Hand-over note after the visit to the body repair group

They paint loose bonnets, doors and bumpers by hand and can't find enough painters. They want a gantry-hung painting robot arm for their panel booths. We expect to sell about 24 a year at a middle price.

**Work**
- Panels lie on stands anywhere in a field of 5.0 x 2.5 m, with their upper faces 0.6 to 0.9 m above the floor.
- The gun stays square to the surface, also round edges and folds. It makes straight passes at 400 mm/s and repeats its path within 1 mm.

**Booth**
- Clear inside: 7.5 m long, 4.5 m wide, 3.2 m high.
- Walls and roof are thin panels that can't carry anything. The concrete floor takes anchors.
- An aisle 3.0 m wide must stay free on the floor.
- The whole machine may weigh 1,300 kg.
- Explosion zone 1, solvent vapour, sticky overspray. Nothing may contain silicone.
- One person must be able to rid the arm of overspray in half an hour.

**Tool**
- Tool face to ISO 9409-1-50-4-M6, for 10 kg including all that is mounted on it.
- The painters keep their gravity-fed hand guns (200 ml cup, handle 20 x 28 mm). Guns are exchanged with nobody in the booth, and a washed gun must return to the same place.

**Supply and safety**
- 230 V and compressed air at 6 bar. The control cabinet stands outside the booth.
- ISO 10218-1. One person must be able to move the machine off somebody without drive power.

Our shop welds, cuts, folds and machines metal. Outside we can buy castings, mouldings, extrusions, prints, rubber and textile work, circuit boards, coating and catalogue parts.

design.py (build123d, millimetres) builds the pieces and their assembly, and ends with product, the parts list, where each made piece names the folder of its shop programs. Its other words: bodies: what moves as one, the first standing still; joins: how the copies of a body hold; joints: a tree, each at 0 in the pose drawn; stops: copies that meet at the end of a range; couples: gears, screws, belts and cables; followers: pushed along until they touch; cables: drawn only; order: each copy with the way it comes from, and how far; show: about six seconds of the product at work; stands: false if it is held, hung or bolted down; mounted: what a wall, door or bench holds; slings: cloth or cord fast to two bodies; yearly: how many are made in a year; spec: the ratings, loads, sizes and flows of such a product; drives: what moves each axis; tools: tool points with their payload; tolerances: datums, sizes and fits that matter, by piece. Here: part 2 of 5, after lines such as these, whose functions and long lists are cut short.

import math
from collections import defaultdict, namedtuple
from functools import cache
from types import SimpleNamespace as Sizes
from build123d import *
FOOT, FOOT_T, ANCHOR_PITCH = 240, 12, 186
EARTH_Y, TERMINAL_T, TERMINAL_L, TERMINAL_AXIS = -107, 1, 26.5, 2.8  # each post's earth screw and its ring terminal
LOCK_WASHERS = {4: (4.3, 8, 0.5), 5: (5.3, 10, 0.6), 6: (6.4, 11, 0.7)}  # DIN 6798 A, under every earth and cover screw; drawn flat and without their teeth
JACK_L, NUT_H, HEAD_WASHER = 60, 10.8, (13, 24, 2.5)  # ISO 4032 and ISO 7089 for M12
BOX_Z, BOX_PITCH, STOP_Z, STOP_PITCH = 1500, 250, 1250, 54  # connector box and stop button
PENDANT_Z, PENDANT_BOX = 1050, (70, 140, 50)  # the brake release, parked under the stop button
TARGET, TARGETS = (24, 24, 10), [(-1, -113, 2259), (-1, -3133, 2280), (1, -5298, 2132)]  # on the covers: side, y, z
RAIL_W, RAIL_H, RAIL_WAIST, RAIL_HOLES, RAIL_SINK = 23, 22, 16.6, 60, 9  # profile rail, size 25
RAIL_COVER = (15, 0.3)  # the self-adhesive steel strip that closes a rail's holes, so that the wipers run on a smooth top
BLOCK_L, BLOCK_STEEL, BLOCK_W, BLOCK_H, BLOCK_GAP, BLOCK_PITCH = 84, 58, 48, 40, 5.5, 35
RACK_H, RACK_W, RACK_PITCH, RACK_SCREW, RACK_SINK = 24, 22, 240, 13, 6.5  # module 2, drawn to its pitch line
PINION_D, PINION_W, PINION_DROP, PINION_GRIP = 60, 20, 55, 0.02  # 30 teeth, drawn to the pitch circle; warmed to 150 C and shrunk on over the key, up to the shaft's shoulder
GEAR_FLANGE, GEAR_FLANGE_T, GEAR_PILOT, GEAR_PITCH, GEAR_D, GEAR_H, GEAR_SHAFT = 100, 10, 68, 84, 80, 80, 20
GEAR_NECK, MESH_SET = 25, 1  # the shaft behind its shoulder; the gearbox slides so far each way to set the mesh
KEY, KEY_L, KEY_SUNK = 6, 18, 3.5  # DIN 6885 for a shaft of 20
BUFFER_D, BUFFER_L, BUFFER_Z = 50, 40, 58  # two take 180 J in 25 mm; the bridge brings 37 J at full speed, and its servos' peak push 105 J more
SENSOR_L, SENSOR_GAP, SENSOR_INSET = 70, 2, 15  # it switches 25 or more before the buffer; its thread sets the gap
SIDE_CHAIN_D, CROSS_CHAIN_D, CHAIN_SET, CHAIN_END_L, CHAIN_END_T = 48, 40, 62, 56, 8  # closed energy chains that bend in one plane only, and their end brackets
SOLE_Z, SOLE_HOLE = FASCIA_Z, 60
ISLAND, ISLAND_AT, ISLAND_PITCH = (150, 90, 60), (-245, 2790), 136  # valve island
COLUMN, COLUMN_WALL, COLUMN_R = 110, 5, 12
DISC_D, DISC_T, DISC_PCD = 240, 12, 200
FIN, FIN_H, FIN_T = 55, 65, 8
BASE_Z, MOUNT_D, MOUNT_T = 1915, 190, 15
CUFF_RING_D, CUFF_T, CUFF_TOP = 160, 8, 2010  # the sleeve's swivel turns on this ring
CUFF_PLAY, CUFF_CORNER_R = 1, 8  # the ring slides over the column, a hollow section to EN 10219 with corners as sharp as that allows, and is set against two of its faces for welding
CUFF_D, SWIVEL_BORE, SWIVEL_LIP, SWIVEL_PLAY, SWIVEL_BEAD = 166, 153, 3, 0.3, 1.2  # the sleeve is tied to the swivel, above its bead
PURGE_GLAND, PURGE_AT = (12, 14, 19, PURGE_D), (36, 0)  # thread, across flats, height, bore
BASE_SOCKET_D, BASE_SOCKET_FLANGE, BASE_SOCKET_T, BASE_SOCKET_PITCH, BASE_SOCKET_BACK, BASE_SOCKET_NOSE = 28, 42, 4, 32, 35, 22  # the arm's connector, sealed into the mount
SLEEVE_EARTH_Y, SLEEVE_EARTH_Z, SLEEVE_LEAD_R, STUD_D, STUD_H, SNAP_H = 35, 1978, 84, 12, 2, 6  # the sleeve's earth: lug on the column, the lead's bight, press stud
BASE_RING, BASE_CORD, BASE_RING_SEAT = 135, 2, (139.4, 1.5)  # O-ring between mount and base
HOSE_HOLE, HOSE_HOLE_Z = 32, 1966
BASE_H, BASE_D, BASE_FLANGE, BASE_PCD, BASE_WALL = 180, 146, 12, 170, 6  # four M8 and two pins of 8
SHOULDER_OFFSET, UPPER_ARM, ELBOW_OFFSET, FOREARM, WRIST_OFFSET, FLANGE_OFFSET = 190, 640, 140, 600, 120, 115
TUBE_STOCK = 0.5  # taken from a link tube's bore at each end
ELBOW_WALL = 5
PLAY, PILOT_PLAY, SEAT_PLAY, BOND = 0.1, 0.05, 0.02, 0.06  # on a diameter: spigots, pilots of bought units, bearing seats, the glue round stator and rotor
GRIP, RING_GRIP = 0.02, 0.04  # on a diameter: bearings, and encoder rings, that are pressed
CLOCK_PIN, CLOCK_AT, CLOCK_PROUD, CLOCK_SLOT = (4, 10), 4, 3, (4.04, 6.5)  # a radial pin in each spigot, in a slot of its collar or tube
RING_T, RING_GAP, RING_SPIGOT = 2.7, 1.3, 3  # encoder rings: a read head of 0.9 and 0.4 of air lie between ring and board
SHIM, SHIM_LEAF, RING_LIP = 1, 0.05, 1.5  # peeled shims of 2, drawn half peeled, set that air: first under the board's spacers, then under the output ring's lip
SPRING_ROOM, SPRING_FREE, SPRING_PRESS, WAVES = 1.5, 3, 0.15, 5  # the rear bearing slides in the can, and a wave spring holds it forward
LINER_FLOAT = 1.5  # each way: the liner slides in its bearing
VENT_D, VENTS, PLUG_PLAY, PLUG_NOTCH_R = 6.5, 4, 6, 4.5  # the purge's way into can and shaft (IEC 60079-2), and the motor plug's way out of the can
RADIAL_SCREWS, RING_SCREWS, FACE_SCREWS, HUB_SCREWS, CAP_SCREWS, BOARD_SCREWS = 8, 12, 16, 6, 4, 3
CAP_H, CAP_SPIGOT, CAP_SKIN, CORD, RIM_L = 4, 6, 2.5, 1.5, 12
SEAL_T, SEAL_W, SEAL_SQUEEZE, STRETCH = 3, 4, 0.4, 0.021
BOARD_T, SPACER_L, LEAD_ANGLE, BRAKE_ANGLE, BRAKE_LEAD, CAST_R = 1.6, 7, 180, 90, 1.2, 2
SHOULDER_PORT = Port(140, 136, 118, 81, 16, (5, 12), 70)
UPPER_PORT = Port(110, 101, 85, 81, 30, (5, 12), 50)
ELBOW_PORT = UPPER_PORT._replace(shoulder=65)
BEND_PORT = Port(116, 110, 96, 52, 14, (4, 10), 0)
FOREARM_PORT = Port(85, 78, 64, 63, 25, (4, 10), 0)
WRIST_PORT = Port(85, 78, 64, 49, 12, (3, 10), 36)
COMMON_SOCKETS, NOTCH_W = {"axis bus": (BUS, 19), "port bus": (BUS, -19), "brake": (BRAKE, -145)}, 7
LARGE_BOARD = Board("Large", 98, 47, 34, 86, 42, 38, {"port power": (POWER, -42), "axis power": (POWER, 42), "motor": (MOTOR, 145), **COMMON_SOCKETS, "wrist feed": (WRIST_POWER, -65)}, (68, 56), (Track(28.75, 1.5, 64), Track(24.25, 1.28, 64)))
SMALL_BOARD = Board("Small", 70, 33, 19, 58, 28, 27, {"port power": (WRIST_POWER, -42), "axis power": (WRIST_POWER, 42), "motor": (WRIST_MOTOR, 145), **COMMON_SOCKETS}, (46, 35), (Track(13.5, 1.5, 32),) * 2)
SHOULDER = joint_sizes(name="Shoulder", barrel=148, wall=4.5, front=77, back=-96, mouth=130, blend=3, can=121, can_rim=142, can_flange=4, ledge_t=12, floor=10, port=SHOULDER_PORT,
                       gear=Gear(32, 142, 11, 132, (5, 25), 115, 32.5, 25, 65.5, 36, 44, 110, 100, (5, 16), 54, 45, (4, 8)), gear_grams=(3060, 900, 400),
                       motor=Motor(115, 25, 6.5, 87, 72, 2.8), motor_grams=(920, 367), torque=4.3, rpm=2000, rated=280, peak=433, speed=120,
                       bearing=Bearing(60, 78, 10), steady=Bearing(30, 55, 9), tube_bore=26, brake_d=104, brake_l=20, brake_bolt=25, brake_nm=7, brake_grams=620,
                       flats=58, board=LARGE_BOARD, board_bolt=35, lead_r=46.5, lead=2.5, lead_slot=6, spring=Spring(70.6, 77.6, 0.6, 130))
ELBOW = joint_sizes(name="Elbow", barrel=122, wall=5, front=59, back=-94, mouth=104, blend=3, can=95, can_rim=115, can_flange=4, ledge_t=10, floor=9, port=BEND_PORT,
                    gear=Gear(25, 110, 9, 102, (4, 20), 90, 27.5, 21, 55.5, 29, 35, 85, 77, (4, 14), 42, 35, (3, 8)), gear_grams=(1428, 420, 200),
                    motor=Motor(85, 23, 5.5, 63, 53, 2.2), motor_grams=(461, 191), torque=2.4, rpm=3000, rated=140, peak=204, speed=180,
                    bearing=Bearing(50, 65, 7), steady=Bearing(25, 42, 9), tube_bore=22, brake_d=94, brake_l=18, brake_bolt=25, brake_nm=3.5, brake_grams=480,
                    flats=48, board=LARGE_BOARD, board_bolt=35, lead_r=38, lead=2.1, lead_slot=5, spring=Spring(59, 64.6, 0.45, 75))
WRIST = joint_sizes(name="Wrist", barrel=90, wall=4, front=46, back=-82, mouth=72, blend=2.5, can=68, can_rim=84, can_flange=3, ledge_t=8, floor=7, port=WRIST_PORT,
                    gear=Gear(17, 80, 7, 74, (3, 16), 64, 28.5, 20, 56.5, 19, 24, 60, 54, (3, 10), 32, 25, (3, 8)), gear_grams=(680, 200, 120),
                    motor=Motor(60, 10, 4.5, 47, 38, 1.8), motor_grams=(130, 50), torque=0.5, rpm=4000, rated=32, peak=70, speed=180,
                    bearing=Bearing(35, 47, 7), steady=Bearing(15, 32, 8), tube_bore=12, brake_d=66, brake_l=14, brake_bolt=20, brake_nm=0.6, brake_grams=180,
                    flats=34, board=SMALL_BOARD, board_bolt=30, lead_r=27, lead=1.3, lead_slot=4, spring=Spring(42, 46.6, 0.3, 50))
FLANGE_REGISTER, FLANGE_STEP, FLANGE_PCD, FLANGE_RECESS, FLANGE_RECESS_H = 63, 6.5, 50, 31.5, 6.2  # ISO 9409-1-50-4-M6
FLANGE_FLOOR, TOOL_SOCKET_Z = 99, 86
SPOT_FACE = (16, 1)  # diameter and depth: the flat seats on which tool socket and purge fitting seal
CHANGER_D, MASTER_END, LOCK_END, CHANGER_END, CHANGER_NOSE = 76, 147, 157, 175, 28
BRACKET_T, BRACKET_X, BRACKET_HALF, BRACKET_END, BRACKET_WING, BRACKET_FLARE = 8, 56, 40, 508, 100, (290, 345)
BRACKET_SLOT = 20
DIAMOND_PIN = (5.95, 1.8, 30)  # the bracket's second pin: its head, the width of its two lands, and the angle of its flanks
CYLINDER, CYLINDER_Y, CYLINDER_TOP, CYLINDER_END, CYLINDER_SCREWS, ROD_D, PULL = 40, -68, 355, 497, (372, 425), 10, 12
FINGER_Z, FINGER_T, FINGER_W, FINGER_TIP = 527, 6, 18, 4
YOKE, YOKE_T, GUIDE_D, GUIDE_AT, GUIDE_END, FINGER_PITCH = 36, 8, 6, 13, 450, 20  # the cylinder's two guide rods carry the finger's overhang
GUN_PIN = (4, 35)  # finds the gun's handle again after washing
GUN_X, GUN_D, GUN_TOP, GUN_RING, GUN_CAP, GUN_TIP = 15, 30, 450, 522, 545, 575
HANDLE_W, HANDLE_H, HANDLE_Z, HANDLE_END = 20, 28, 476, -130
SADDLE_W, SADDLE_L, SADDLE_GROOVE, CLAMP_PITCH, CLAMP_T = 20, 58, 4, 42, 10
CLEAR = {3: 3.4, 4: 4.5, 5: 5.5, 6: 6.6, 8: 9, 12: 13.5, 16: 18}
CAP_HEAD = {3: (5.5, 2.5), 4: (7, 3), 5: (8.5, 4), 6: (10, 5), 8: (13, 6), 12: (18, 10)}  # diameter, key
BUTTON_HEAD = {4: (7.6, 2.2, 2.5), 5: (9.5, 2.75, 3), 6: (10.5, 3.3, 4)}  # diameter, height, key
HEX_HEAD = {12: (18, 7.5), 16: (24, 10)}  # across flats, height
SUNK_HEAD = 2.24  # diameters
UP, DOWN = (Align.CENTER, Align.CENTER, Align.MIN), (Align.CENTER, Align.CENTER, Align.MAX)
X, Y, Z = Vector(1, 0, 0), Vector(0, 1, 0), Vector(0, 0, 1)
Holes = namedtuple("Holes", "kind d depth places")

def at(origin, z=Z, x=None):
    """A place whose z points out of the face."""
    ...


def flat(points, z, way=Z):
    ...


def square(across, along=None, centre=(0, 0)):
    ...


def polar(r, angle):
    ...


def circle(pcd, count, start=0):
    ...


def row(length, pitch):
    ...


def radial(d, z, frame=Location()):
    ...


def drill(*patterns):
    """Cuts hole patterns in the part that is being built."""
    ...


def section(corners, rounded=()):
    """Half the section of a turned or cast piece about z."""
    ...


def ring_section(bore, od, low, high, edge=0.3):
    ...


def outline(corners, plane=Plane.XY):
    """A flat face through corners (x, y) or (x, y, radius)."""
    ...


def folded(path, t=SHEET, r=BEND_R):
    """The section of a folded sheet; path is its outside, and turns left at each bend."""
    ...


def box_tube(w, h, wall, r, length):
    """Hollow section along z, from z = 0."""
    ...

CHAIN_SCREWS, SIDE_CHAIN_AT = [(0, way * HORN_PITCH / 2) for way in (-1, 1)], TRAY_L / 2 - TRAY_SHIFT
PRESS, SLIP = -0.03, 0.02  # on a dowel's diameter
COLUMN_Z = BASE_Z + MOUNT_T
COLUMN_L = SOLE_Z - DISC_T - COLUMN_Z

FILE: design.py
COLUMN_HOLES = [Holes("drill", HOSE_HOLE, COLUMN_WALL, [at((COLUMN / 2, 0, HOSE_HOLE_Z - COLUMN_Z), X)]),
                Holes("tap", 5, COLUMN_WALL, [at((-COLUMN / 2, -SLEEVE_EARTH_Y, SLEEVE_EARTH_Z - COLUMN_Z), -X, Z)])]
DISC_HOLES = Holes("clear", 12, DISC_T, flat(circle(DISC_PCD, 4, 45), DISC_T))
BASE_SCREWS, BASE_PINS = circle(BASE_PCD, 4, 45), circle(BASE_PCD, 2, 90)
GLAND_HOLE = Holes("gland", PURGE_GLAND[0], MOUNT_T, flat([PURGE_AT], 0, -Z))
BASE_SOCKET_HOLES = [Holes("drill", BASE_SOCKET_D, MOUNT_T, flat([(0, 0)], 0, -Z)), Holes("blind", 4, 8, flat(square(BASE_SOCKET_PITCH), 0, -Z))]
MOUNT_HOLES = [Holes("tap", 8, MOUNT_T, flat(BASE_SCREWS, 0, -Z)), Holes("ream", 7.97, MOUNT_T, flat(BASE_PINS, 0, -Z)), GLAND_HOLE, *BASE_SOCKET_HOLES]


def make_column():
    with BuildPart() as column:
        add(box_tube(COLUMN, COLUMN, COLUMN_WALL, COLUMN_R, COLUMN_L))
        drill(*COLUMN_HOLES)
    return column.part


def disc(d, t, holes):
    with BuildPart() as plate:
        Cylinder(d / 2, t, align=UP)
        drill(*holes)
    return plate.part


def make_column_disc():
    return disc(DISC_D, DISC_T, [DISC_HOLES, Holes("drill", SOLE_HOLE, DISC_T, flat([(0, 0)], DISC_T))])


def make_arm_mount():
    return disc(MOUNT_D, MOUNT_T, MOUNT_HOLES)


def make_column_fin():
    with BuildPart() as fin:
        extrude(outline([(0, 0), (FIN, 0), (FIN, 8), (8, FIN_H), (0, FIN_H)]), FIN_T)
    return fin.part


def make_cuff_ring():
    with BuildPart() as ring:
        with BuildSketch():
            Circle(CUFF_RING_D / 2)
            with Locations((CUFF_PLAY / 2, CUFF_PLAY / 2)):
                RectangleRounded(COLUMN + CUFF_PLAY, COLUMN + CUFF_PLAY, CUFF_CORNER_R, mode=Mode.SUBTRACT)
        extrude(amount=CUFF_T)
    return ring.part


def make_swivel_half():
    """Two lie round the cuff ring, held together by the sleeve's tie, and let the sleeve turn with J1."""
    bore, groove, r, play = SWIVEL_BORE / 2, CUFF_RING_D / 2 + SWIVEL_PLAY, CUFF_D / 2, SWIVEL_PLAY
    low, high = -play - 2 * SWIVEL_LIP, CUFF_T + SWIVEL_LIP
    with BuildPart() as half:
        revolve(section([(bore, low, 0.5), (r + SWIVEL_BEAD, low, 0.5), (r + SWIVEL_BEAD, low + 2), (r, low + 2 + SWIVEL_BEAD), (r, high, 1), (bore, high, 0.5),
                         (bore, CUFF_T, 0.5), (groove, CUFF_T), (groove, -2 * play), (bore, -2 * play, 0.5)]), Axis.Z, 180)
    return half.part


# ---- Joint housings: z along the joint's axis, the port along +x
SIDEWAYS = Rot(0, 90, 0)


def clock_seat(port, frame=Location(), shoulder=None, way=1):
    """Where the pin stands on a spigot that runs from its shoulder the given way: toward +x, or on a sideways port toward the housing's front."""
    side = -1 if frame is SIDEWAYS else 1
    return frame * at((side * (port.spigot - PLAY) / 2, 0, (shoulder or port.shoulder) + way * CLOCK_AT), side * X)


def spigot_holes(port, frame=Location(), shoulder=None, way=1):
    wall = (port.spigot - port.bore) / 2 + 1
    return [Holes("tap", port.screw[0], wall, radial(port.spigot - PLAY, (shoulder or port.shoulder) + way * port.length / 2, frame)),
            Holes("ream", CLOCK_PIN[0] + PRESS, wall, [clock_seat(port, frame, shoulder, way)])]


def skirt_holes(port, od, middle):
    return Holes("sunk", port.screw[0], (od - port.spigot) / 2 + 1, radial(od, middle))


def spigot_corners(port):
    """From the shoulder's rim round the spigot's end to its bore."""
    r, end = (port.spigot - PLAY) / 2, port.shoulder + port.length
    return [(port.neck / 2, port.shoulder), (r, port.shoulder), (r, end, 0.8), (port.bore / 2, end)]


def cap_screws(s):
    return circle((s.mouth + s.barrel) / 2 - 1, CAP_SCREWS, 45)


def housing_holes(s, port):
    return [Holes("tap", s.gear.bolt[0], s.ledge_t + 1, flat(circle(s.gear.pcd, RING_SCREWS), s.ledge)),
            Holes("blind", 3, 7, flat(cap_screws(s), s.back, -Z)), *spigot_holes(port, SIDEWAYS),
            Holes("spot", 2, 0.8, [at((0, s.barrel / 2, s.front - 4), Y)])]  # the axis is mastered where the collar's slot stands over this spot


def housing_room(s, stock=0):
    """The barrel's inside, from front to back: lip, ledge for the cartridge, motor room, rim for the cap."""
    room, lip, seat, mouth, under = s.barrel / 2 - s.wall, s.can_rim / 2 + 0.25 - stock, s.can / 2 - stock, s.mouth / 2 - stock, s.ledge - s.ledge_t
    edge = () if stock else (0.5,)
    return [(lip, s.front + stock, *edge), (lip, s.ledge + stock), (seat, s.ledge + stock, *edge), (seat, under), (room, under),
            (room, s.back + RIM_L + room - s.mouth / 2), (mouth, s.back + RIM_L - stock), (mouth, s.back - stock, *edge)]


def tee(barrel, port, blend):
    """A barrel's outside, blended into the neck of its port."""
    with BuildPart() as body:
        revolve(barrel, Axis.Z)
        with Locations(SIDEWAYS * Rot(0, 0, 90)):
            Cylinder(port.neck / 2, port.shoulder, align=UP)
        fillet(body.edges().filter_by(GeomType.BSPLINE), blend)
    return body.part


def port_pocket(s, port, end):
    """The room in the port, and the window by which the harness reaches the motor room."""
    with BuildPart() as pocket:
        with Locations(SIDEWAYS * Rot(0, 0, 90)):
            Cylinder(port.bore / 2, end, align=UP)
        Cylinder(s.barrel / 2 - 0.2, port.neck, mode=Mode.SUBTRACT)
        with Locations(Pos(s.can / 4, 0, (port.window - port.bore) / 2 + 2) * SIDEWAYS):
            Cylinder(port.window / 2, port.shoulder - s.can / 4, align=UP)
    return pocket.part


def barrel_section(s, stock=0):
    return section([(0, s.back - stock), (s.barrel / 2, s.back - stock), (s.barrel / 2, s.front + stock), (0, s.front + stock)])


def housing(s, port):
    with BuildPart() as case:
        add(tee(barrel_section(s), port, s.blend))
        revolve(SIDEWAYS * section([(0, port.shoulder), *spigot_corners(port)[1:], (0, port.shoulder + port.length)]), Axis.X)
        add(port_pocket(s, port, port.shoulder + port.length), mode=Mode.SUBTRACT)
        room = housing_room(s)
        revolve(section([(0, s.front + 1), (s.barrel, s.front + 1), (s.barrel, s.front), *room, (s.barrel, s.back), (s.barrel, s.back - 1), (0, s.back - 1)], room[4:6]), Axis.Z, mode=Mode.SUBTRACT)
        drill(*housing_holes(s, port))
    return case.part


def make_base_housing():
    return housing(SHOULDER, SHOULDER_PORT)


def make_shoulder_housing():
    return housing(SHOULDER, UPPER_PORT)


def make_elbow_housing():
    return housing(ELBOW, ELBOW_PORT)


def make_wrist_housing():
    return housing(WRIST, WRIST_PORT)


BEND_HOLES = [*spigot_holes(BEND_PORT), *spigot_holes(FOREARM_PORT, SIDEWAYS)]


def dome_section(r, top):
    with BuildSketch(Plane.XZ) as half:
        with BuildLine():
            Polyline((r, 0), (r, top), (0, top), (0, -r))
            RadiusArc((0, -r), (r, 0), -r)
        make_face()
    return Rot(0, 0, 180) * half.sketch.face()


def make_elbow_bend():
    """Turns from the elbow's output into the forearm."""
    with BuildPart() as bend:
        add(tee(dome_section(BEND_PORT.neck / 2, BEND_PORT.shoulder), FOREARM_PORT, ELBOW.blend))
        revolve(section([(0, BEND_PORT.shoulder), *spigot_corners(BEND_PORT)[1:], (0, BEND_PORT.shoulder + BEND_PORT.length)]), Axis.Z)
        revolve(SIDEWAYS * section([(0, FOREARM_PORT.shoulder), *spigot_corners(FOREARM_PORT)[1:], (0, FOREARM_PORT.shoulder + FOREARM_PORT.length)]), Axis.X)
        add(bend_room(0), mode=Mode.SUBTRACT)
        drill(*BEND_HOLES)
    return bend.part


def bend_room(past):
    with BuildPart() as room:
        revolve(dome_section(BEND_PORT.neck / 2 - ELBOW_WALL, BEND_PORT.shoulder - 2 * ELBOW_WALL), Axis.Z)
        with Locations((0, 0, BEND_PORT.shoulder - 2 * ELBOW_WALL)):
            Cone(BEND_PORT.neck / 2 - ELBOW_WALL, BEND_PORT.bore / 2, ELBOW_WALL, align=UP)
        with Locations((0, 0, BEND_PORT.shoulder - ELBOW_WALL)):
            Cylinder(BEND_PORT.bore / 2, ELBOW_WALL + BEND_PORT.length + past, align=UP)
        with Locations(SIDEWAYS * Rot(0, 0, 90)):
            Cylinder(FOREARM_PORT.bore / 2, FOREARM_PORT.shoulder + FOREARM_PORT.length + past, align=UP)
    return room.part


# ---- Turned pieces of a joint; each section runs from the bore at the low end round the outside
def turned(corners, holes=()):
    with BuildPart() as piece:
        revolve(section(corners), Axis.Z)
        drill(*holes)
    return piece.part


def can_corners(s):
    """Holds the stator; the rear bearing's seat goes right through, with no shoulder. Its flange lies under the reducer's."""
    fit, body, stator = (s.can - PLAY) / 2, (s.gear.body + BOND) / 2, (s.motor.od + BOND) / 2
    coils, race, under = s.motor.od / 2 - s.motor.rim + 0.4, (s.bearing.od + SEAT_PLAY) / 2, s.seat - s.gear.depth - 1
    step = [(body, under), (stator, under, 0.5)] if stator < body else []
    return [(race, s.can_end, 0.5), (fit - 0.3, s.can_end, 0.5), (fit - 0.3, s.ledge - s.ledge_t - 2), (fit, s.ledge - s.ledge_t), (fit, s.ledge), (s.can_rim / 2, s.ledge, 0.5),
            (s.can_rim / 2, s.seat, 0.3), (body, s.seat, 0.5), *step, (stator, s.stack_end), (coils, s.stack_end), (coils, s.bearing_top), (race, s.bearing_top, 0.3)]


def board_screws(board):
    return circle(board.pcd, BOARD_SCREWS)


def brake_screws(s):
    return circle(s.board.pcd, BOARD_SCREWS, BRAKE_ANGLE)


def can_holes(s):
    """The vents lie before the windings, and the notch behind them."""
    return [Holes("clear", s.gear.bolt[0], s.can_flange, flat(circle(s.gear.pcd, RING_SCREWS), s.seat)),
            Holes("blind", 3, s.board_bolt - BOARD_T - SPACER_L - s.brake_l, flat(board_screws(s.board) + brake_screws(s), s.can_end, -Z)),
            Holes("drill", VENT_D, (s.can - s.motor.od) / 2 + 0.5, [at((x, y, s.stack_top + 6), (x, y, 0)) for x, y in circle(s.can, VENTS, 45)])]


def motor_can(s):
    """The stator goes in with its plug on: the plug passes an open notch."""
    with BuildPart() as can:
        add(turned(can_corners(s), can_holes(s)))
        with BuildSketch(Plane.XY.offset(s.can_end)):
            with Locations(Rot(0, 0, LEAD_ANGLE) * Pos(s.notch_root, 0)):
                RectangleRounded(s.can / 2, s.notch_w, PLUG_NOTCH_R, align=(Align.MIN, Align.CENTER))
        extrude(amount=s.notch_h, mode=Mode.SUBTRACT)
    return can.part


def shaft_corners(s):
    """A cup on the wave generator, which alone sets it along its axis: it carries rotor and rear bearing, and in its mouth the liner's bearing and an encoder ring."""
    journal, rotor, shoulder, seat = (s.bearing.d + GRIP) / 2, (s.motor.bore - BOND) / 2, s.bearing.d / 2 + 1, (s.steady.od - GRIP) / 2
    stub, bore, stop = s.bearing.d / 2 - PLAY, s.steady.od / 2 - 0.5, s.steady_end + s.steady.width
    step = [(shoulder, s.bearing_top), (shoulder, s.bearing_top + 2), (rotor, s.bearing_top + 2, 0.3)] if rotor > shoulder + 1 else [(rotor, s.bearing_top, 0.3)]
    return [(seat, s.shaft_end, 0.3), (stub, s.shaft_end, 0.3), (stub, s.can_end + 0.5), (journal, s.can_end + SPRING_ROOM), (journal, s.bearing_top), *step,
            (rotor, s.stack_top + 2), (rotor + 2, s.stack_top + 2), (rotor + 2, s.hub + 3, 0.3), ((s.gear.hub + SEAT_PLAY) / 2, s.hub + 3, 0.3), ((s.gear.hub + SEAT_PLAY) / 2, s.hub),
            (s.gear.bore / 2, s.hub), (s.gear.bore / 2, s.hub - 4), (bore, s.hub - 4), (bore, stop), (seat, stop)]


def shaft_holes(s):
    return [Holes("clear", s.gear.hub_bolt[0], 4, flat(circle(s.gear.hub_pcd, HUB_SCREWS), s.hub))]


def rotor_shaft(s):
    """The brake's disc slides on two flats."""
    with BuildPart() as shaft:
        add(turned(shaft_corners(s), shaft_holes(s)))
        with Locations((0, 0, s.shaft_end)), GridLocations(1, s.flats + 4, 1, 2):
            Box(s.bearing.d, 4, s.can_end - s.shaft_end, align=UP, mode=Mode.SUBTRACT)
    return shaft.part


def collar_corners(s):
    """Screwed to the reducer's output; the next link's spigot goes into its skirt."""
    low, top, pilot, r = s.front - 1, s.out + s.floor, (s.gear.face + SEAT_PLAY) / 2, s.collar / 2
    return [(s.gear.body / 2 + 1.5, low), (r - SEAL_W, low, 0.5), (r - SEAL_W, s.front + SEAL_T), (r, s.front + SEAL_T, 0.3), (r, s.collar_end, 0.8), (s.port.spigot / 2, s.collar_end, 0.5),
            (s.port.spigot / 2, top), ((s.steady.d + SEAT_PLAY) / 2, top, 0.3), ((s.steady.d + SEAT_PLAY) / 2, s.out + 1.5, 0.3), (s.gear.shaft / 2 + 1, s.out + 1.5), (s.gear.shaft / 2 + 1, s.out),
            (pilot, s.out), (pilot, s.out - 2, 0.3), (s.gear.body / 2 + 1.5, s.out - 2)]


def collar_holes(s):
    return [Holes("clear", s.gear.face_bolt[0], s.floor, flat(circle(s.gear.face_pcd, FACE_SCREWS), s.out + s.floor)), skirt_holes(s.port, s.collar, s.collar_end - s.port.length / 2)]


def collar(s):
    with BuildPart() as ring:
        add(turned(collar_corners(s), collar_holes(s)))
        with Locations((s.collar / 2, 0, s.collar_end)):
            Box(s.collar - s.port.spigot + 2, *CLOCK_SLOT, align=DOWN, mode=Mode.SUBTRACT)
    return ring.part


def liner_corners(s):
    """Brings the output's angle back to the board, and keeps the harness off the spinning shaft."""
    bore, seat, r, top, step_ = s.tube_bore / 2, (s.steady.d - SEAT_PLAY) / 2, s.steady.d / 2 + 1, s.out + s.floor, s.steady_end + s.steady.width + LINER_FLOAT
    return [(bore, s.tube_end, 0.3), (seat, s.tube_end, 0.3), (seat, step_), (r, step_), (r, s.out + 1.5), (seat, s.out + 1.5), (seat, top, 0.3), (bore, top, 0.5)]


def liner_holes(s):
    """They vent the room inside the rotor shaft."""
    r = s.steady.d / 2 + 1
    return [Holes("drill", VENT_D, r - s.tube_bore / 2 + 1.5, [at((way * r, 0, s.stack_end), way * X) for way in (-1, 1)])]


def liner(s):
    """A flat clocks the output's encoder ring."""
    with BuildPart() as tube:
        add(turned(liner_corners(s), liner_holes(s)))
        with Locations((0, s.liner_flat + 1, s.tube_end)):
            Box(s.steady.d, 2, RING_T + SHIM, align=UP, mode=Mode.SUBTRACT)
    return tube.part


def cap_groove(s):
    """Root radius, lower and upper flank of the O-ring's groove."""
    return s.mouth / 2 - 0.8 * CORD, s.back + 2, s.back + 4


def cap_corners(s):
    low, r, spigot = s.back - CAP_H, s.barrel / 2 - 0.25, (s.mouth - PLAY) / 2
    return [(0, low), (r, low, 0.8), (r, s.back), (spigot, s.back), (spigot, s.back + CAP_SPIGOT, 0.5), (spigot - 4, s.back + CAP_SPIGOT, 0.3), (spigot - 4, low + CAP_SKIN), (0, low + CAP_SKIN)]


def cap_holes(s):
    return [Holes("sunk", 3, CAP_H, flat(cap_screws(s), s.back - CAP_H, -Z))]


def cap(s):
    root, low, high = cap_groove(s)
    with BuildPart() as lid:
        revolve(section(cap_corners(s)), Axis.Z)
        revolve(section([(root, low), (s.mouth / 2, low), (s.mouth / 2, high), (root, high)]), Axis.Z, mode=Mode.SUBTRACT)
        drill(*cap_holes(s))
    return lid.part


def make_shoulder_can():
    return motor_can(SHOULDER)


def make_shoulder_rotor_shaft():
    return rotor_shaft(SHOULDER)


def make_shoulder_collar():
    return collar(SHOULDER)


def make_shoulder_liner():
    return liner(SHOULDER)


def make_shoulder_cap():
    return cap(SHOULDER)


def make_elbow_can():
    return motor_can(ELBOW)


def make_elbow_rotor_shaft():
    return rotor_shaft(ELBOW)


def make_elbow_collar():
    return collar(ELBOW)


def make_elbow_liner():
    return liner(ELBOW)


def make_elbow_cap():
    return cap(ELBOW)


def make_wrist_can():
    return motor_can(WRIST)


def make_wrist_rotor_shaft():
    return rotor_shaft(WRIST)


def make_wrist_collar():
    return collar(WRIST)


def make_wrist_liner():
    return liner(WRIST)


def make_wrist_cap():
    return cap(WRIST)


def drive_board(board):
    with BuildPart() as pcb:
        with BuildSketch():
            Circle(board.od / 2)
            Circle(board.bore / 2, mode=Mode.SUBTRACT)
            with Locations((board.flat, 0)):
                Rectangle(board.od, board.od, align=(Align.MIN, Align.CENTER), mode=Mode.SUBTRACT)
            with Locations(board_screws(board)):
                Circle(1.6, mode=Mode.SUBTRACT)
            with Locations(polar(board.notch + 10, LEAD_ANGLE)):
                SlotCenterToCenter(20, NOTCH_W, mode=Mode.SUBTRACT)  # for the motor and brake leads
            for socket, angle in board.sockets.values():
                with Locations(Rot(0, 0, angle) * Pos(board.socket_r, 0)), GridLocations(1, socket.pitch, 1, socket.poles):
                    Circle(socket.hole / 2, mode=Mode.SUBTRACT)
        extrude(amount=BOARD_T)
    return pcb.part


def make_large_drive_board():
    return drive_board(LARGE_BOARD)


def make_small_drive_board():
    return drive_board(SMALL_BOARD)


# ---- Base, link tubes and tool flange
BASE_LOW = SHOULDER.collar_end - SHOULDER_PORT.length
BASE_CORNERS = [(SHOULDER_PORT.bore / 2, BASE_LOW, 0.5), ((SHOULDER_PORT.spigot - PLAY) / 2, BASE_LOW, 0.8), ((SHOULDER_PORT.spigot - PLAY) / 2, SHOULDER.collar_end), (BASE_D / 2, SHOULDER.collar_end),
                (BASE_D / 2, BASE_H - BASE_FLANGE, 2), (MOUNT_D / 2, BASE_H - BASE_FLANGE, 1), (MOUNT_D / 2, BASE_H, 0.5), (BASE_RING_SEAT[0] / 2, BASE_H),
                (BASE_RING_SEAT[0] / 2, BASE_H - BASE_RING_SEAT[1]), (BASE_D / 2 - BASE_WALL, BASE_H - BASE_RING_SEAT[1]),
                (BASE_D / 2 - BASE_WALL, SHOULDER.collar_end + 10), (SHOULDER_PORT.bore / 2, SHOULDER.collar_end + 3)]
BASE_HOLES = [Holes("clear", 8, BASE_FLANGE, flat(BASE_SCREWS, BASE_H)), Holes("ream", 8.05, BASE_FLANGE, flat(BASE_PINS, BASE_H)), *spigot_holes(SHOULDER_PORT, shoulder=SHOULDER.collar_end, way=-1)]


def make_arm_base():
    return turned(BASE_CORNERS, BASE_HOLES)


def link_corners(length, first, second):
    r, seat, end = first.neck / 2, first.spigot / 2, length - first.shoulder - second.shoulder
    return [(seat, 0, 0.5), (r, 0), (r, end), (seat, end, 0.5), (seat, end - second.length - 1), (seat - TUBE_STOCK, end - second.length - 1), (seat - TUBE_STOCK, first.length + 1), (seat, first.length + 1)]


def link_holes(length, first, second):
    return [skirt_holes(first, first.neck, first.length / 2), skirt_holes(second, second.neck, length - first.shoulder - second.shoulder - second.length / 2)]


UPPER_LINK, FOREARM_LINK = (UPPER_ARM, UPPER_PORT, ELBOW_PORT), (FOREARM, FOREARM_PORT, WRIST_PORT)


def link_tube(length, first, second):
    width, depth = CLOCK_SLOT
    with BuildPart() as tube:
        add(turned(link_corners(length, first, second), link_holes(length, first, second)))
        with BuildSketch(Plane.YZ):
            with Locations((0, 0), (0, length - first.shoulder - second.shoulder)):
                SlotOverall(2 * depth, width, rotation=90)
        extrude(amount=-first.neck, mode=Mode.SUBTRACT)
    return tube.part


def make_upper_arm_tube():
    return link_tube(*UPPER_LINK)


def make_forearm_tube():
    return link_tube(*FOREARM_LINK)


FLANGE_LOW = WRIST.collar_end - WRIST_PORT.length
FLANGE_CORNERS = [(WRIST_PORT.bore / 2, FLANGE_LOW, 0.5), ((WRIST_PORT.spigot - PLAY) / 2, FLANGE_LOW, 0.8), ((WRIST_PORT.spigot - PLAY) / 2, WRIST.collar_end), (WRIST.barrel / 2, WRIST.collar_end, 0.5),
                  (WRIST.barrel / 2, FLANGE_OFFSET - FLANGE_STEP, 2), (FLANGE_REGISTER / 2, FLANGE_OFFSET - FLANGE_STEP), (FLANGE_REGISTER / 2, FLANGE_OFFSET, 1), (FLANGE_RECESS / 2, FLANGE_OFFSET, 1),
                  (FLANGE_RECESS / 2, FLANGE_OFFSET - FLANGE_RECESS_H), (0, FLANGE_OFFSET - FLANGE_RECESS_H), (0, FLANGE_FLOOR), (WRIST_PORT.bore / 2, FLANGE_FLOOR)]
FLANGE_SCREWS, FLANGE_PIN = circle(FLANGE_PCD, 4, 45), polar(FLANGE_PCD / 2, 90)
TOOL_SOCKET, PURGE_OUTLET = (at(way * (WRIST.barrel / 2 - SPOT_FACE[1]) + Z * TOOL_SOCKET_Z, way) for way in (-Y, X))
FLANGE_HOLES = [Holes("blind", 6, 8, flat(FLANGE_SCREWS, FLANGE_OFFSET)), Holes("dowel", 6, 7, flat([FLANGE_PIN], FLANGE_OFFSET)),
                *(Holes(kind, d, (WRIST.barrel - WRIST_PORT.bore) / 2, [seat]) for kind, d, seat in (("fine", 8, TOOL_SOCKET), ("tap", 5, PURGE_OUTLET))),
                *spigot_holes(WRIST_PORT, shoulder=WRIST.collar_end, way=-1)]


def make_tool_flange():
    with BuildPart() as flange:
        add(turned(FLANGE_CORNERS, FLANGE_HOLES))
        with Locations(TOOL_SOCKET, PURGE_OUTLET):
            Cylinder(SPOT_FACE[0] / 2, 2 * SPOT_FACE[1], align=UP, mode=Mode.SUBTRACT)
    return flange.part


# ---- Tool. The bracket's x is the tool's, its y runs from the changer toward the nozzle, its z along the gun's handle
BRACKET_PATH = [(-BRACKET_HALF, 0), (BRACKET_X, 0), (BRACKET_X, BRACKET_END - CHANGER_END)]
BRACKET_IN, BRACKET_R = BRACKET_X - BRACKET_T, 1.5 * BRACKET_T
CLAMP_Z = [HANDLE_Z + way * CLAMP_PITCH / 2 for way in (-1, 1)]
BRACKET_HOLES = [Holes(kind, 5, BRACKET_T, [at((BRACKET_IN, z - CHANGER_END, -CYLINDER_Y), -X) for z in heights]) for kind, heights in (("tap", CLAMP_Z), ("clear", CYLINDER_SCREWS))]

BRACKET_PINS = circle(FLANGE_PCD, 2, 90)
BRACKET_HOLES += [Holes("ream", GUN_PIN[0] + PRESS, BRACKET_T, [at((BRACKET_IN, HANDLE_Z - CHANGER_END, -CYLINDER_Y), -X)]),
                  Holes("ream", 6 + SLIP, BRACKET_T, [at((x, 0, -y), -Y) for x, y in BRACKET_PINS])]


def make_tool_bracket():
    start, end = (z - CHANGER_END for z in BRACKET_FLARE)
    low = BRACKET_END - CHANGER_END
    with BuildPart() as bracket:
        extrude(Pos(0, 0, -BRACKET_HALF) * folded(BRACKET_PATH, BRACKET_T, BRACKET_R), BRACKET_HALF + BRACKET_WING)
        side = outline([(-1, -BRACKET_HALF), (low, -BRACKET_HALF, 30), (low, BRACKET_WING, 8), (end, BRACKET_WING, 20), (start, BRACKET_HALF, 20), (-1, BRACKET_HALF)], Plane.YZ)
        extrude(side, BRACKET_X + 1, both=True, mode=Mode.INTERSECT)
        with BuildSketch(Plane.YZ.offset(BRACKET_IN)):
            with Locations((low / 2, 0)), GridLocations(low * 0.42, 1, 2, 1):
                SlotOverall(low * 0.33, BRACKET_SLOT)
        extrude(amount=BRACKET_T, mode=Mode.SUBTRACT)
        drill(Holes("clear", 6, BRACKET_T, [at((x, 0, -y), -Y) for x, y in FLANGE_SCREWS]), *BRACKET_HOLES)
    return bracket.part


SADDLE_H, SADDLE_GROOVE_W = BRACKET_IN - GUN_X - HANDLE_W / 2 + SADDLE_GROOVE, HANDLE_H + 0.2
CLAMP_SCREWS = [(way * CLAMP_PITCH / 2, 0) for way in (-1, 1)]
SADDLE_HOLES = [Holes("clear", 5, SADDLE_H, flat(CLAMP_SCREWS, SADDLE_H)), Holes("ream", GUN_PIN[0] + PRESS, SADDLE_H - SADDLE_GROOVE, flat([(0, 0)], SADDLE_H - SADDLE_GROOVE))]


def make_gun_saddle():
    with BuildPart() as saddle:
        Box(SADDLE_L, SADDLE_W, SADDLE_H, align=UP)
        with Locations((0, 0, SADDLE_H)):
            Box(SADDLE_GROOVE_W, SADDLE_W, SADDLE_GROOVE, align=DOWN, mode=Mode.SUBTRACT)  # takes the gun's handle
        drill(*SADDLE_HOLES)
    return saddle.part


CLAMP_HOLES = Holes("clear", 5, CLAMP_T, flat(CLAMP_SCREWS, CLAMP_T))


def make_gun_clamp():
    with BuildPart() as clamp:
        with BuildSketch():
            RectangleRounded(SADDLE_L, SADDLE_W, 4)
        extrude(amount=CLAMP_T)
        drill(CLAMP_HOLES)
    return clamp.part


ROD_X = BRACKET_X + CYLINDER / 2
FINGER_SCREWS = [(way * FINGER_PITCH / 2, 0) for way in (-1, 1)]
FINGER_HOLES = Holes("clear", 5, FINGER_T, flat(FINGER_SCREWS, FINGER_T))


def make_trigger_finger():
    with BuildPart() as finger:
        with BuildSketch():
            with Locations((YOKE / 2, 0)):
                RectangleRounded(ROD_X + YOKE / 2 - FINGER_TIP, FINGER_W, 3, align=(Align.MAX, Align.CENTER))
        extrude(amount=FINGER_T)
        drill(FINGER_HOLES)
    return finger.part


# ---- Sleeve: a tube of five lengths, each sewn from two flat-cut panels, with an elastic cuff at each end
# It is longer than the stretched arm, and the spare cloth lies in deep pleats: the shortest way over it from tie to tie is 1960; the straight arm needs about 1560, and 1900 at the ends of its ranges
# It is sewn on the bench, and a zip in one long seam opens it for service; the zip is listed as a seam
# Both hems of the upper length are gathered by elastic thread, which isn't drawn
# A panel is drawn as it hangs: its x is level, its y is the height, its z the depth
CLOTH, PANEL_POINTS, STUD_AT = 0.3, 12, 9
FOLD = ((0.07, None), (0.14, 2), (0.45, 6), (0.86, 3), (0.93, None))  # from the bottom of one pleat over a crest to the next: share of the fold, height
HEM_H, HEM_LEAN, HEM = 16, 12, ((0, 0), (0.2, 2), (0.45, 0.5), (0.7, 1.5))  # a gathered hem from its seam on: share of the way, half the height of the ruffles
# Round seams: height, forward and sideways from the column's axis, diameter
Seam = namedtuple("Seam", "z forward aside d")
CUFF_SEAM, WAIST_SEAM, SHOULDER_SEAM = Seam(1978, 0, 0, 220), Seam(1858, 0, 0, 250), Seam(1595, 84, -142, 280)
ELBOW_SEAM, FOREARM_SEAM, WRIST_SEAM = Seam(1352, 288, -196, 188), Seam(1352, 489, -44, 178), Seam(1580, 675, -32, 170)
# pleat: how deep each one is tucked in. Rows between the seams: from (x, y) to (x, y), then depth and lean of the crest in per cent, for the front and for the back
Length = namedtuple("Length", "start end folds pleat slant rows hemmed", defaults=[False])
BASE_SLEEVE = Length(CUFF_SEAM, WAIST_SEAM, 3, 6, 0.9, [
        (-112, 1958, 128, 1958, 125, -14, 118, 9), (-114, 1935, 130, 1935, 130, -15, 124, 9), (-112, 1910, 130, 1910, 126, -12, 124, 8), (-112, 1885, 132, 1885, 120, -4, 124, 6)])
SHOULDER_SLEEVE = Length(WAIST_SEAM, SHOULDER_SEAM, 8, 12, 2.2, [
        (-108, 1846, 150, 1846, 130, -36, 149, 35), (-101, 1835, 225, 1835, 134, -64, 194, 64), (-98, 1820, 301, 1820, 128, -70, 224, 70), (-93, 1792, 307, 1792, 106, -69, 241, 70),
        (-93, 1755, 313, 1755, 131, -70, 245, 70), (-93, 1715, 313, 1715, 148, -70, 239, 70), (-93, 1675, 307, 1675, 136, -70, 221, 70), (-94, 1648, 300, 1648, 124, -60, 196, 70),
        (-88, 1626, 293, 1626, 132, -34, 172, 57), (-48, 1610, 294, 1610, 130, -20, 155, 34)])
UPPER_SLEEVE = Length(SHOULDER_SEAM, ELBOW_SEAM, 4, 8, -1.2, [
        (-50, 1560, 155, 1560, 143, 50, 135, -46), (-12, 1532, 174, 1532, 134, 65, 136, -65), (12, 1500, 197, 1500, 127, 70, 127, -70), (35, 1467, 219, 1467, 117, 70, 110, -69),
        (58, 1434, 243, 1434, 105, 62, 93, -60), (83, 1401, 266, 1401, 95, 40, 88, -42)], hemmed=True)
ELBOW_SLEEVE = Length(ELBOW_SEAM, FOREARM_SEAM, 10, 16, 0.7, [
        (-78, 1322, 98, 1340, 84, 8, 131, -4), (-50, 1220, 103, 1328, 86, 17, 188, -20), (-20, 1151, 110, 1317, 86, 27, 216, -34), (53, 1116, 118, 1308, 107, 36, 184, -18),
        (137, 1097, 129, 1305, 144, 31, 134, 3), (224, 1149, 140, 1309, 159, 13, 86, 13), (310, 1210, 148, 1318, 128, 9, 80, 13), (329, 1266, 154, 1329, 102, 12, 80, 9),
        (335, 1310, 159, 1340, 87, 7, 80, 5)])
FOREARM_SLEEVE = Length(FOREARM_SEAM, WRIST_SEAM, 9, 14, -1.0, [
        (-54, 1384, 107, 1384, 94, 15, 74, 10), (-27, 1420, 136, 1420, 98, 25, 73, 18), (3, 1457, 162, 1457, 93, 28, 75, 19), (33, 1494, 196, 1494, 96, 31, 78, 20),
        (66, 1535, 230, 1535, 95, 26, 80, 18)])
# An elastic cuff gathers the sleeve on to a rubber collar under the wrist; the collar lies off centre round tube and hoses
COLLAR_D, COLLAR_OFF, COLLAR_T, COLLAR_AT, COLLAR_TURN = 110, 8, 12, 524, -42
WRIST_GATHERS, GATHERS = 11, 24


def seam_distance(length):
    return math.hypot(length.end.forward - length.start.forward, length.end.aside - length.start.aside)


def cloth_point(length, side, s, turn):
    """The inner face without its folds: s runs from seam to seam (0 to 1), turn from edge to edge (0 to pi)."""
    first, last, away = length.start, length.end, seam_distance(length)
    if length.hemmed:
        first, last, away = first._replace(z=first.z - HEM_H), last._replace(z=last.z + HEM_H), away - HEM_LEAN
    way = -1 if first.z == last.z else 1  # the elbow's length turns back up
    rows = [(-first.d / 2, first.z, first.d / 2, first.z, first.d / 2, 0, first.d / 2, 0), *length.rows,
            (away - way * last.d / 2, last.z, away + way * last.d / 2, last.z, last.d / 2, 0, last.d / 2, 0)]
    k = min(max(int(s * (len(rows) - 1)), 0), len(rows) - 2)
    t = s * (len(rows) - 1) - k
    rows = [[2 * a - b for a, b in zip(*rows[:2])], *rows, [2 * b - a for a, b in zip(*rows[-2:])]]
    x0, y0, x1, y1, *depths = (b + t * (c - a) / 2 + t ** 2 * (2 * a - 5 * b + 4 * c - d) / 2 + t ** 3 * (3 * b - a - 3 * c + d) / 2 for a, b, c, d in zip(*rows[k:k + 4]))
    depth, lean = depths[:2] if side > 0 else depths[2:]
    share = (1 - math.cos(turn)) / 2 + lean / 400 * math.sin(turn) ** 2
    return Vector(x0 + (x1 - x0) * share, y0 + (y1 - y0) * share, side * depth * math.sin(turn))


def fold_place(length, side, along, turn):
    """along counts folds from the first seam. They slant and wander, less so toward the seams."""
    share, across = along / length.folds, -math.cos(turn)
    return share + math.sin(math.pi * share) * (0.2 * math.sin(2.1 * along + 2 * across) + side * 0.2 * math.sin(turn) ** 2 - length.slant * across / 2) / length.folds


def outside(length, side):
    """A length that runs upward is handed the other way."""
    return side if length.end.z <= length.start.z else -side


def rib_turns(length):
    count = 2 * GATHERS if length.hemmed else PANEL_POINTS
    return [math.pi * i / count for i in range(count + 1)]


def cloth_rib(length, side, along, height):
    """Points along the bottom of a pleat, or along a fold's crest."""
    points = []
    for turn in rib_turns(length):
        s, across = fold_place(length, side, round(along) if height is None else along, turn), -math.cos(turn)  # a pleat goes straight in
        lengthwise, round_ = (cloth_point(length, side, s + u, turn + v) - cloth_point(length, side, s - u, turn - v) for u, v in ((0.05, 0), (0, 0.001)))
        fold = -length.pleat if height is None else height * (0.7 + 0.3 * math.sin(2.4 * along - 2.5 * across)) * min(1, along, length.folds - along) ** 2
        if length.start.z == length.end.z:  # the elbow's spare cloth lies in its crook, where the crests are pressed flat
            fold *= min(1, 1 - across) if fold > 0 else 0.1 + 0.9 * ((1 + across) / 2) ** 2
        points.append(cloth_point(length, side, fold_place(length, side, along, turn), turn) + lengthwise.cross(round_).normalized() * outside(length, side) * fold)
    return points


def hem_ribs(length, side, seam, x, lean, rise):
    """The hem starts at the seam, whose middle lies at x, and goes on by lean and rise."""
    return [[Vector(x + lean * share, seam.z + rise * share) + Vector(-math.cos(turn), 0, side * math.sin(turn)) * (seam.d / 2 + wave * (1 - math.cos(GATHERS * turn)))
             for turn in rib_turns(length)] for share, wave in HEM]


def cloth_ribs(length, side):
    folds = [(k + share, height) for k in range(length.folds) for share, height in FOLD]
    ribs = [cloth_rib(length, side, along, height) for along, height in [(0, 0), *folds[2:-2], (length.folds, 0)]]
    if length.hemmed:
        return hem_ribs(length, side, length.start, 0, 0, -HEM_H) + ribs + hem_ribs(length, side, length.end, seam_distance(length), -HEM_LEAN, HEM_H)[::-1]
    return ribs


def outer_rib(ribs, k, side):
    """The same rib on the cloth's outer face, mitred between the strips on either side."""
    points = []
    for i, p in enumerate(ribs[k]):
        round_ = ribs[k][i + 1] - ribs[k][i - 1] if 0 < i < len(ribs[k]) - 1 else Z * (ribs[k][1].Z * (-1 if i else 1))
        ways = [b[i] - a[i] for a, b in zip(ribs[max(k - 1, 0):k + 1], ribs[max(k, 1):k + 2])]
        first, last = (ways[n].cross(round_).normalized() * side for n in (0, -1))
        out = (first + last) / (1 + first.dot(last))
        points.append(p + CLOTH * (out - ways[0] * (out.Y / ways[0].Y) if len(ways) == 1 else out))  # a seam lies in one plane
    return points


def crease(points):
    return Edge.make_spline(points, parameters=list(range(len(points))))


def panel(length, side):
    ribs, loops = cloth_ribs(length, side), []
    for k, inner in enumerate(ribs):
        outer = outer_rib(ribs, k, outside(length, side))
        loops.append([crease(inner), Edge.make_line(inner[-1], outer[-1]), crease(outer[::-1]), Edge.make_line(outer[0], inner[0])])
    strips = [Face.make_surface_from_curves(a, b) for first, second in zip(loops, loops[1:]) for a, b in zip(first, second)]
    cloth = Solid(Shell([Face(Wire(loops[0])), *strips, Face(Wire(loops[-1]))]))
    if cloth.volume < 0:
        cloth.wrapped.Reverse()
    return cloth


def make_base_sleeve_front():
    return panel(BASE_SLEEVE, 1)


def make_base_sleeve_back():
    return panel(BASE_SLEEVE, -1)


def make_shoulder_sleeve_front():
    return panel(SHOULDER_SLEEVE, 1)


def make_shoulder_sleeve_back():
    return panel(SHOULDER_SLEEVE, -1)


def make_upper_sleeve_front():
    return panel(UPPER_SLEEVE, 1)


def make_upper_sleeve_back():
    return panel(UPPER_SLEEVE, -1)


def make_elbow_sleeve_front():
    return panel(ELBOW_SLEEVE, 1)


def make_elbow_sleeve_back():
    return panel(ELBOW_SLEEVE, -1)


def make_forearm_sleeve_front():
    return panel(FOREARM_SLEEVE, 1)


def make_forearm_sleeve_back():
    return panel(FOREARM_SLEEVE, -1)


def make_cuff_collar():
    r = FOREARM_PORT.neck / 2
    with BuildPart() as ring:
        with BuildSketch():
            with Locations((COLLAR_OFF, 0)):
                Circle(COLLAR_D / 2)
            Circle(round(r * (1 - STRETCH), 1), mode=Mode.SUBTRACT)
            with Locations((r + HOSE_OFF - 1, 0)):
                RectangleRounded(11, HOSE_BAND - 2, 4, mode=Mode.SUBTRACT)
        extrude(amount=COLLAR_T)
    return ring.part


def elastic_cuff(seam, hem, d, width, gathers):
    """A ruffled cone from the sleeve's seam, whose middle is its origin, to a hem under a tie."""
    count = 4 * gathers

    def hoop(share, wave, lift, out):
        angles = [k * 360 / count for k in range(count)]
        radii = [out + wave * (1 + math.sin(math.radians(gathers * angle))) for angle in angles]
        return Edge.make_spline([Vector(polar(seam.d / 2 + r, angle)) * (1 - share) + point(hem, *polar(d / 2 + r, angle), lift) * share for angle, r in zip(angles, radii)],
                                periodic=True, parameters=list(range(count + 1)))

    inner, outer = ([hoop(*row_, out) for row_ in ((0, 0, 0), (0.35, 2.5, 0), (0.7, 3, 0), (1, 0, 0), (1, 0, width))] for out in (0, CLOTH))
    walls = [Face.make_surface_from_curves(a, b) for hoops in (inner, outer) for a, b in zip(hoops, hoops[1:])]
    ring = Solid(Shell([*walls, *(Face(Wire([outer[k]]), [Wire([inner[k]])]) for k in (0, -1))]))
    if ring.volume < 0:
        ring.wrapped.Reverse()
    return ring


def make_base_cuff():
    return elastic_cuff(CUFF_SEAM, Pos(0, 0, CUFF_TOP - CUFF_T - CUFF_SEAM.z), CUFF_D, CUFF_T, GATHERS)


def make_wrist_cuff():
    return elastic_cuff(WRIST_SEAM, seam_frame(WRIST_SEAM).inverse() * CUFF_COLLAR * Pos(COLLAR_OFF, 0, 0) * Rot(0, 0, -COLLAR_TURN), COLLAR_D, COLLAR_T, WRIST_GATHERS)


def make_sleeve_stud():
    """A press stud on a patch of conductive cloth."""
    return turned([(0, 0), (STUD_D / 2, 0), (STUD_D / 2, STUD_H, 0.5), (2.5, STUD_H), (2.5, STUD_H + 3, 0.8), (0, STUD_H + 3)])


def make_sleeve_snap():
    """The earth lead leaves along x."""
    with BuildPart() as snap:
        revolve(section([(2.5, STUD_H), (STUD_D / 2, STUD_H, 0.3), (STUD_D / 2, STUD_H + SNAP_H, 1), (0, STUD_H + SNAP_H), (0, STUD_H + 3.2), (2.5, STUD_H + 3.2)]), Axis.Z)
        with Locations(at((STUD_D, 0, STUD_H + SNAP_H / 2), X)):
            Cylinder(2.2, STUD_D - 4, align=DOWN)
    return snap.part


# ---- Standard parts
@cache
def make_screw(standard, d, length):
    """The head bears on z = 0; a countersunk head's top lies there."""
    with BuildPart() as screw:
        shank = [(0, -length), (d / 2, -length, 0.1 * d)]
        if standard == "ISO4017":
            flats, high = HEX_HEAD[d]
            revolve(section([*shank, (d / 2, 0), (0, 0)]), Axis.Z)
            with BuildSketch():
                RegularPolygon(flats / 2, 6, major_radius=False)
            extrude(amount=high)
        else:
            if standard == "ISO4762":
                (across, key), top = CAP_HEAD[d], d
                head_ = [(d / 2, 0), (across / 2, 0), (across / 2, top, 0.08 * d)]
            elif standard == "ISO7380":
                across, top, key = BUTTON_HEAD[d]
                head_ = [(d / 2, 0), (across / 2, 0), (across / 2, 0.15 * top), (0.4 * across, 0.6 * top), (0.24 * across, top)]
            else:
                top, key = 0, d / 2 + 0.5
                head_ = [(d / 2, (d - SUNK_HEAD * d) / 2), (SUNK_HEAD * d / 2, 0)]
            revolve(section([*shank, *head_, (0, top)]), Axis.Z)
            with BuildSketch(Plane.XY.offset(top)):
                RegularPolygon(key / 2, 6, major_radius=False)
            extrude(amount=-0.4 * d, mode=Mode.SUBTRACT)
    return screw.part


def make_ring(bore, od, low, high, edge=0.3):
    with BuildPart() as ring:
        revolve(ring_section(bore, od, low, high, edge), Axis.Z)
    return ring.part


def make_lock_washer(d):
    bore, od, t = LOCK_WASHERS[d]
    return make_ring(bore, od, 0, t, 0.1)


def make_pin(d, length):
    return turned([(0, 0), (d / 2, 0, 0.5), (d / 2, length, 0.5), (0, length)])


def make_diamond_pin(d, length):
    """Its lands lie along x, square to the line from the round pin."""
    head, land, flank = DIAMOND_PIN
    slope = math.tan(math.radians(flank))
    tip = math.sqrt(head ** 2 - land ** 2) / 2 + land / 2 / slope
    with BuildPart() as pin:
        revolve(section([(0, 0), (d / 2, 0, 0.5), (d / 2, length / 2), (head / 2, length / 2), (head / 2, length, 0.5), (0, length)]), Axis.Z)
        with BuildSketch(Plane.XY.offset(length / 2)):
            Circle(d)
            Polygon((tip, 0), (0, tip * slope), (-tip, 0), (0, -tip * slope), mode=Mode.SUBTRACT)
        extrude(amount=length / 2, mode=Mode.SUBTRACT)
    return pin.part


def make_lock_nut():
    with BuildPart() as nut:
        with BuildSketch():
            RegularPolygon(HEX_HEAD[12][0] / 2, 6, major_radius=False)
            Circle(6, mode=Mode.SUBTRACT)
        extrude(amount=NUT_H)
    return nut.part


def make_target():
    with BuildPart() as target:
        Box(*TARGET, align=UP)
        chamfer(target.faces().sort_by(Axis.Z)[-1].edges(), 2)
    return target.part


def rail_section(play):
    w, waist, h = RAIL_W / 2 + play, RAIL_WAIST / 2 + play, RAIL_H
    half = [(w, -play), (w, 0.45 * h), (waist, 0.58 * h), (waist, 0.68 * h), (w, 0.8 * h), (w, 0.95 * h + play), (w - 0.05 * h, h + play)]
    return outline(half + [(-y, z) for y, z in half[::-1]], Plane.YZ)


def make_rail(length):
    """Rails and racks come in matched lengths that are butted; each run is drawn as one"""
    with BuildPart() as rail:
        extrude(rail_section(0), length / 2, both=True)
        with Locations(*flat([(u, 0) for u in row(length, RAIL_HOLES)], RAIL_H)):
            CounterBoreHole(3.5, 5.5, RAIL_SINK, RAIL_H)
        add(make_rail_cover(length), mode=Mode.SUBTRACT)
    return rail.part


def make_rail_cover(length):
    with BuildPart() as strip:
        with Locations((0, 0, RAIL_H)):
            Box(length, *RAIL_COVER, align=DOWN)
    return strip.part


BLOCK_THREADS = Holes("tap", 6, 8, flat(square(BLOCK_PITCH), BLOCK_H))


def make_guide_block():
    with BuildPart() as block:
        with Locations((0, 0, BLOCK_GAP)):
            Box(BLOCK_STEEL, BLOCK_W, BLOCK_H - BLOCK_GAP, align=UP)
            Box(BLOCK_L, BLOCK_W - 2, BLOCK_H - BLOCK_GAP - 2, align=UP)  # end caps with wipers
        extrude(rail_section(0.05), BLOCK_L, both=True, mode=Mode.SUBTRACT)
        drill(BLOCK_THREADS)
    return block.part


def make_rack(length):
    with BuildPart() as rack:
        Box(length, RACK_W, RACK_H, align=(Align.CENTER, Align.MAX, Align.MIN))
        with Locations(*flat([(u, -RACK_SCREW) for u in row(length, RACK_PITCH)], RACK_H)):
            CounterBoreHole(3.5, 5.5, RACK_SINK, RACK_H)
    return rack.part


KEY_AT = (GEAR_SHAFT / 2 - KEY_SUNK, 0, PINION_W / 2 - PINION_DROP)
KEY_SIDE = (Align.MIN, Align.CENTER, Align.CENTER)


def make_pinion():
    with BuildPart() as pinion:
        revolve(ring_section(GEAR_SHAFT - PINION_GRIP, PINION_D - 0.2, -PINION_DROP, PINION_W - PINION_DROP, 0.8), Axis.Z)
        with Locations(KEY_AT):
            Box(KEY + 0.3, KEY, PINION_W, align=KEY_SIDE, mode=Mode.SUBTRACT)
    return pinion.part


def make_key():
    with BuildPart() as key:
        with Locations(KEY_AT):
            Box(KEY, KEY, KEY_L, align=KEY_SIDE)
    return key.part


def servo_plug(servo):
    return Vector(servo[0] / 2 + 20, 0, GEAR_H + servo[1] - 30)


def make_servo_case(servo, slots):
    """Planetary gearbox with its flameproof motor; the flange stands on z = 0, and its slots lie at the given angle."""
    across, length = servo
    pilot, r, top = (GEAR_PILOT - PILOT_PLAY) / 2, across / 2, GEAR_H + length
    with BuildPart() as case:
        with BuildSketch():
            RectangleRounded(GEAR_FLANGE, GEAR_FLANGE, 6)
            with Locations(square(GEAR_PITCH)):
                SlotCenterToCenter(2 * MESH_SET, CLEAR[6], rotation=slots, mode=Mode.SUBTRACT)
        extrude(amount=GEAR_FLANGE_T)
        revolve(section([(0, -6), (pilot, -6, 0.8), (pilot, 1), (GEAR_D / 2 - 2, 1), (GEAR_D / 2 - 2, GEAR_H - 16), (r, GEAR_H - 16, 1), (r, GEAR_H), (r - 2, GEAR_H),
                         (r - 2, top - 60), (r, top - 60, 1), (r, top, 4), (0, top)]), Axis.Z)
        with Locations(at(servo_plug(servo), X)):
            Cylinder(13, 26, align=DOWN)  # flameproof cable gland
        revolve(section([(0, -6), (GEAR_NECK / 2 + 0.03, -6), (GEAR_NECK / 2 + 0.03, 19.95), (30.05, 19.95), (30.05, 40.05), (0, 40.05)]), Axis.Z, mode=Mode.SUBTRACT)
    return case.part


def make_servo_output():
    shoulder = PINION_W - PINION_DROP
    with BuildPart() as output:
        revolve(section([(0, -PINION_DROP), (GEAR_SHAFT / 2, -PINION_DROP, 0.5), (GEAR_SHAFT / 2, shoulder), (GEAR_NECK / 2, shoulder), (GEAR_NECK / 2, 20), (30, 20), (30, 40), (0, 40)]), Axis.Z)
        add(make_key(), mode=Mode.SUBTRACT)
    return output.part


def make_buffer():
    return turned([(0, -14), (4, -14, 0.6), (4, 0), (BUFFER_D / 2, 0), (BUFFER_D / 2, BUFFER_L, 3), (0, BUFFER_L)])


def make_limit_sensor(reach):
    """M12 x 1 barrel; its lock nut bears on z = 0, its face lies reach below."""
    with BuildPart() as sensor:
        revolve(section([(0, -reach), (6, -reach, 0.5), (6, SENSOR_L - reach, 1.5), (0, SENSOR_L - reach)]), Axis.Z)
        with BuildSketch():
            RegularPolygon(8.5, 6, major_radius=False)
        extrude(amount=4)
    return sensor.part


CHAIN_THREADS = Holes("tap", 5, CHAIN_END_T - 1, flat(CHAIN_SCREWS, 0, -Z))


def make_chain_end(d):
    """Grips the end link of a round energy chain that runs along y."""
    with BuildPart() as bracket:
        with BuildSketch(Plane.XZ):
            Rectangle(d + 10, CHAIN_END_T + d / 2, align=(Align.CENTER, Align.MIN))
            with Locations((0, CHAIN_END_T + d / 2)):
                Circle(d / 2 + 5)
                Circle(d / 2 + 0.2, mode=Mode.SUBTRACT)
        extrude(amount=CHAIN_END_L / 2, both=True)
        drill(CHAIN_THREADS)
    return bracket.part


def make_floor_anchor():
    """What stands above the floor of an M16 anchor: rod, washer and nut."""
    flats, washer = HEX_HEAD[16][0], FOOT_T + 3
    with BuildPart() as anchor:
        revolve(section([(0, 0), (8, 0), (8, FOOT_T), (15, FOOT_T), (15, washer), (8, washer), (8, washer + 22, 1.5), (0, washer + 22)]), Axis.Z)
        with BuildSketch(Plane.XY.offset(washer)):
            RegularPolygon(flats / 2, 6, major_radius=False)
        extrude(amount=15)
    return anchor.part


def make_earth_terminal(hole):
    """The lead leaves along -y."""
    with BuildPart() as terminal:
        with BuildSketch():
            Circle(6)
            Rectangle(5.6, TERMINAL_L / 2 + 1, align=(Align.CENTER, Align.MAX))
            Circle(hole / 2, mode=Mode.SUBTRACT)
        extrude(amount=TERMINAL_T)
        with Locations(at((0, -TERMINAL_L, TERMINAL_AXIS), Y)):
            Cylinder(3.35, TERMINAL_L / 2 - 0.25, align=UP)
    return terminal.part


def make_grommet(hole, wall):
    r = hole / 2
    return turned([(r - 4, -wall - 2), (r + 1, -wall - 2, 0.8), (r + 1, -wall), (r, -wall), (r, 0), (r + 4, 0), (r + 4, 3, 1), (r - 4, 3, 1)])


def make_valve_island():
    long, wide, deep = ISLAND
    with BuildPart() as island:
        Box(long, wide, 8, align=UP)
        Box(long - 32, wide, deep * 0.65, align=UP)
        with GridLocations((long - 32) / 5, 1, 5, 1):
            Box((long - 32) / 5 - 2, wide - 10, deep, align=UP)
        drill(Holes("clear", 6, 8, flat([(way * ISLAND_PITCH / 2, 0) for way in (-1, 1)], 8)))
    return island.part


BOX_L, BOX_W, BOX_H = 190, 100, 100


def make_connector_box():
    """x points up the post; the cabinet's cable and the air line plug in below."""
    with BuildPart() as box:
        Box(BOX_PITCH + 20, 30, 4, align=UP)
        with BuildSketch():
            RectangleRounded(BOX_L, BOX_W, 8)
        extrude(amount=BOX_H)
        with Locations((-BOX_L / 2, 12, BOX_H / 2)):
            Box(40, 44, 80)  # heavy-duty socket
        with Locations(at((-BOX_L / 2, -30, BOX_H - 25), -X)):
            Cylinder(9, 30, align=UP)  # air coupling
        drill(Holes("clear", 4, 4, flat([(way * BOX_PITCH / 2, 0) for way in (-1, 1)], 4)))
    return box.part


STOP_BOX, STOP_BOX_H = 68, 53


def make_stop_station():
    with BuildPart() as station:
        with BuildSketch():
            RectangleRounded(STOP_BOX, STOP_BOX, 5)
        extrude(amount=STOP_BOX_H)
        with Locations(*flat([(way * STOP_PITCH / 2, way * STOP_PITCH / 2) for way in (-1, 1)], STOP_BOX_H)):
            CounterBoreHole(CLEAR[4] / 2, 4.5, STOP_BOX_H - 5, STOP_BOX_H)
    return station.part


def make_stop_button():
    return turned([(0, STOP_BOX_H), (14, STOP_BOX_H), (14, STOP_BOX_H + 22), (20, STOP_BOX_H + 22), (20, STOP_BOX_H + 34, 5), (0, STOP_BOX_H + 34)])


def make_release_pendant():
    """Its back holds to the post by magnets; a key picks the axis, and a collar guards the button."""
    wide, long, high = PENDANT_BOX
    with BuildPart() as pendant:
        with BuildSketch():
            RectangleRounded(wide, long, 12)
        extrude(amount=high)
        with Locations((0, long / 4, high)):
            Cylinder(15, 8, align=UP)
            Box(3, 22, 28, align=UP)
        with Locations((0, -long / 4, high)):
            Cylinder(18, 12, align=UP)
            Cylinder(13, 12, align=UP, mode=Mode.SUBTRACT)
    return pendant.part


def make_release_button():
    return turned([(0, 0), (12, 0), (12, 9, 1.5), (0, 9)])
